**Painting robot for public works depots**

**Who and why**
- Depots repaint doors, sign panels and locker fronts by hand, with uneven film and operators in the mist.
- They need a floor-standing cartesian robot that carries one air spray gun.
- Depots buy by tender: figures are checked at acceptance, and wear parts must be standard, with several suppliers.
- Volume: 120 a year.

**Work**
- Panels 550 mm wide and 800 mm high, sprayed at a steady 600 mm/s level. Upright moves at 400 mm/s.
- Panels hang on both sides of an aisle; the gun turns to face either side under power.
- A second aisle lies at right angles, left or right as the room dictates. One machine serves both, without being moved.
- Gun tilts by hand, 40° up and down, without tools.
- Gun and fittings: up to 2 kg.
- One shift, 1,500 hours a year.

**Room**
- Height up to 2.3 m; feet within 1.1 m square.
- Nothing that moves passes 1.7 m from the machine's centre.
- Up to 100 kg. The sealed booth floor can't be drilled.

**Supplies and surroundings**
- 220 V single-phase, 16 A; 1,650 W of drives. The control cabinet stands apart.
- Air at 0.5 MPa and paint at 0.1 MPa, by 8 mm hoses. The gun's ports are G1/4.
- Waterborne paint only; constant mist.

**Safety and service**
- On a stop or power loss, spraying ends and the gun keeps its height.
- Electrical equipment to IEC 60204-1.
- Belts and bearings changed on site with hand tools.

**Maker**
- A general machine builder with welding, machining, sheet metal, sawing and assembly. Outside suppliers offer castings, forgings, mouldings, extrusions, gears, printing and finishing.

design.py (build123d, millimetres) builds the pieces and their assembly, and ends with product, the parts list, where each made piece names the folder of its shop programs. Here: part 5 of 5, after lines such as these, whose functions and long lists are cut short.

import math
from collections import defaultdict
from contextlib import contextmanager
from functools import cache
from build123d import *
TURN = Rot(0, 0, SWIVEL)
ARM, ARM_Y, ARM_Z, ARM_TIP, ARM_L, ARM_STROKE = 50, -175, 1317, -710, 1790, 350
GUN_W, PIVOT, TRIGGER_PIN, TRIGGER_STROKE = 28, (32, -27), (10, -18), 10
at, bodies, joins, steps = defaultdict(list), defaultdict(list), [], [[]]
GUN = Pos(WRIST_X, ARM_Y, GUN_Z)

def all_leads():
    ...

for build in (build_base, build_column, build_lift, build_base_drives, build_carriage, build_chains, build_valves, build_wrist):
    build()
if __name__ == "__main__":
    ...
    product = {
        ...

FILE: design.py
        # Swivel 40 x 90/18 = 200:1, with its torque limited in the drive to what the gears bear; lift 3 x 40/24 = 5:1, 30 mm a motor turn.
        # The arm's torque limit is locked at 0.6 N m, 94 N at the belt, which the base can stand.
        "drives": [
            {"joint": "swivel", "by": ["Swivel motor-1", "Swivel rotor-1"], "rated": 50, "peak": 150, "speed": 30},
            {"joint": "lift", "by": ["Lift motor-1", "Lift rotor-1"], "rated": 450, "peak": 1200, "speed": 500, "brake": True},
            {"joint": "arm", "by": ["Arm motor-1", "Arm rotor-1"], "rated": 94, "peak": 94, "speed": 800},
            {"joint": "wrist", "by": ["Wrist motor-1", "Wrist rotor-1"], "rated": 3, "peak": 8, "speed": 180},
            {"joint": "trigger stroke", "by": ["Trigger cylinder-1", "Trigger piston-1"], "rated": 60, "peak": 70, "speed": 100},
        ],
        "tools": [{"on": "Air cap-1", "at": list((TURN * GUN * Pos(-86, 0, 0)).position), "payload_kg": 2}],
        # The cabinet stands apart, on 220 V single phase, 16 A, and reaches the machine through the base connector's two sockets.
        # It holds the isolator, a breaker with residual-current trip and the 24 V fuse; each drive trips on its motor's overload.
        # Rail 1: 220 V three-phase from one servo drive for each motor, behind the safety contactor. Four shielded cores with earth, to an M17 plug:
        #   swivel 400 W, 2.6 A, 7.8 A peak, 0.75 mm2; lift 750 W, 4.4 A, 13 A peak, 1 mm2; arm as swivel, by the lift chain;
        #   wrist 100 W, 0.9 A, 2.7 A peak, 0.34 mm2, by both chains.
        # Rail 2: 5 V 0.2 A from each drive to its motor's encoder, six shielded cores to an M12 plug.
        # Rail 3: 24 V 4 A from the cabinet's supply. Lift brake 0.5 A: the lift drive's brake relay, two more cores of its power lead.
        #   Swivel home switch and the lift's home and two limit switches: PLC inputs, a three-core lead each.
        #   The arm's three switches, the wrist's home switch (PLC inputs) and both valve coils (0.13 A, PLC outputs): the junction box, and its lead in the lift chain.
        # Power socket: 16 motor cores and 2 for the brake, with the earth contact. Signal socket: 24 encoder cores, 8 switches, 2 valves, 24 V and 0 V, 36 of 42.
        # The two-channel stop button on the cabinet opens the contactor, drops the brake and vents both valves.
        # Earth: a green lead of 2.5 mm2 each to base, foot plate, carriage and tip plate, and a clear-sheathed braid from there to the gun.
        #   The studs' seats, and the faces that bolt those plates to flange, column and beam, are masked bare.
        # Air and paint each have a coupling of their own on the column's back, and their hoses run outside it; a divider parts them from the leads in the chains.
        # Air at 0.5 MPa feeds valve 1 (trigger cylinder) and valve 2, behind which the regulator sets the atomising air to 0.25 MPa; paint comes at 0.1 MPa.
        "cables": all_leads(),
        "order": steps[0],
        "show": [
            {"move": {"lift": 130, "arm": 150, "swivel": -20, "wrist": 20}, "seconds": 1},
            {"move": {"trigger stroke": TRIGGER_STROKE}, "seconds": 0.2},
            {"move": {"swivel": 20, "wrist": -20}, "seconds": 1.4},
            {"move": {"lift": -330}, "seconds": 1.2},
            {"move": {"arm": ARM_STROKE, "wrist": 80, "swivel": 0}, "seconds": 0.9},
            {"move": {"arm": -100}, "seconds": 1},
            {"move": {"trigger stroke": 0}, "seconds": 0.2},
            {"move": {"lift": 0, "arm": 0, "wrist": 0}, "seconds": 1},
        ],
        "spec": {"grams": 72000, "volts": 220, "watts": 1650, "size": [None, None, 2015],
                 "flows": [{"of": "paint", "bar": 1, "in": list((TURN * GUN * Pos(-17, 0, -38)).position), "out": list((TURN * GUN * Pos(-60, 0, 0)).position), "bore": 1}]},
    }
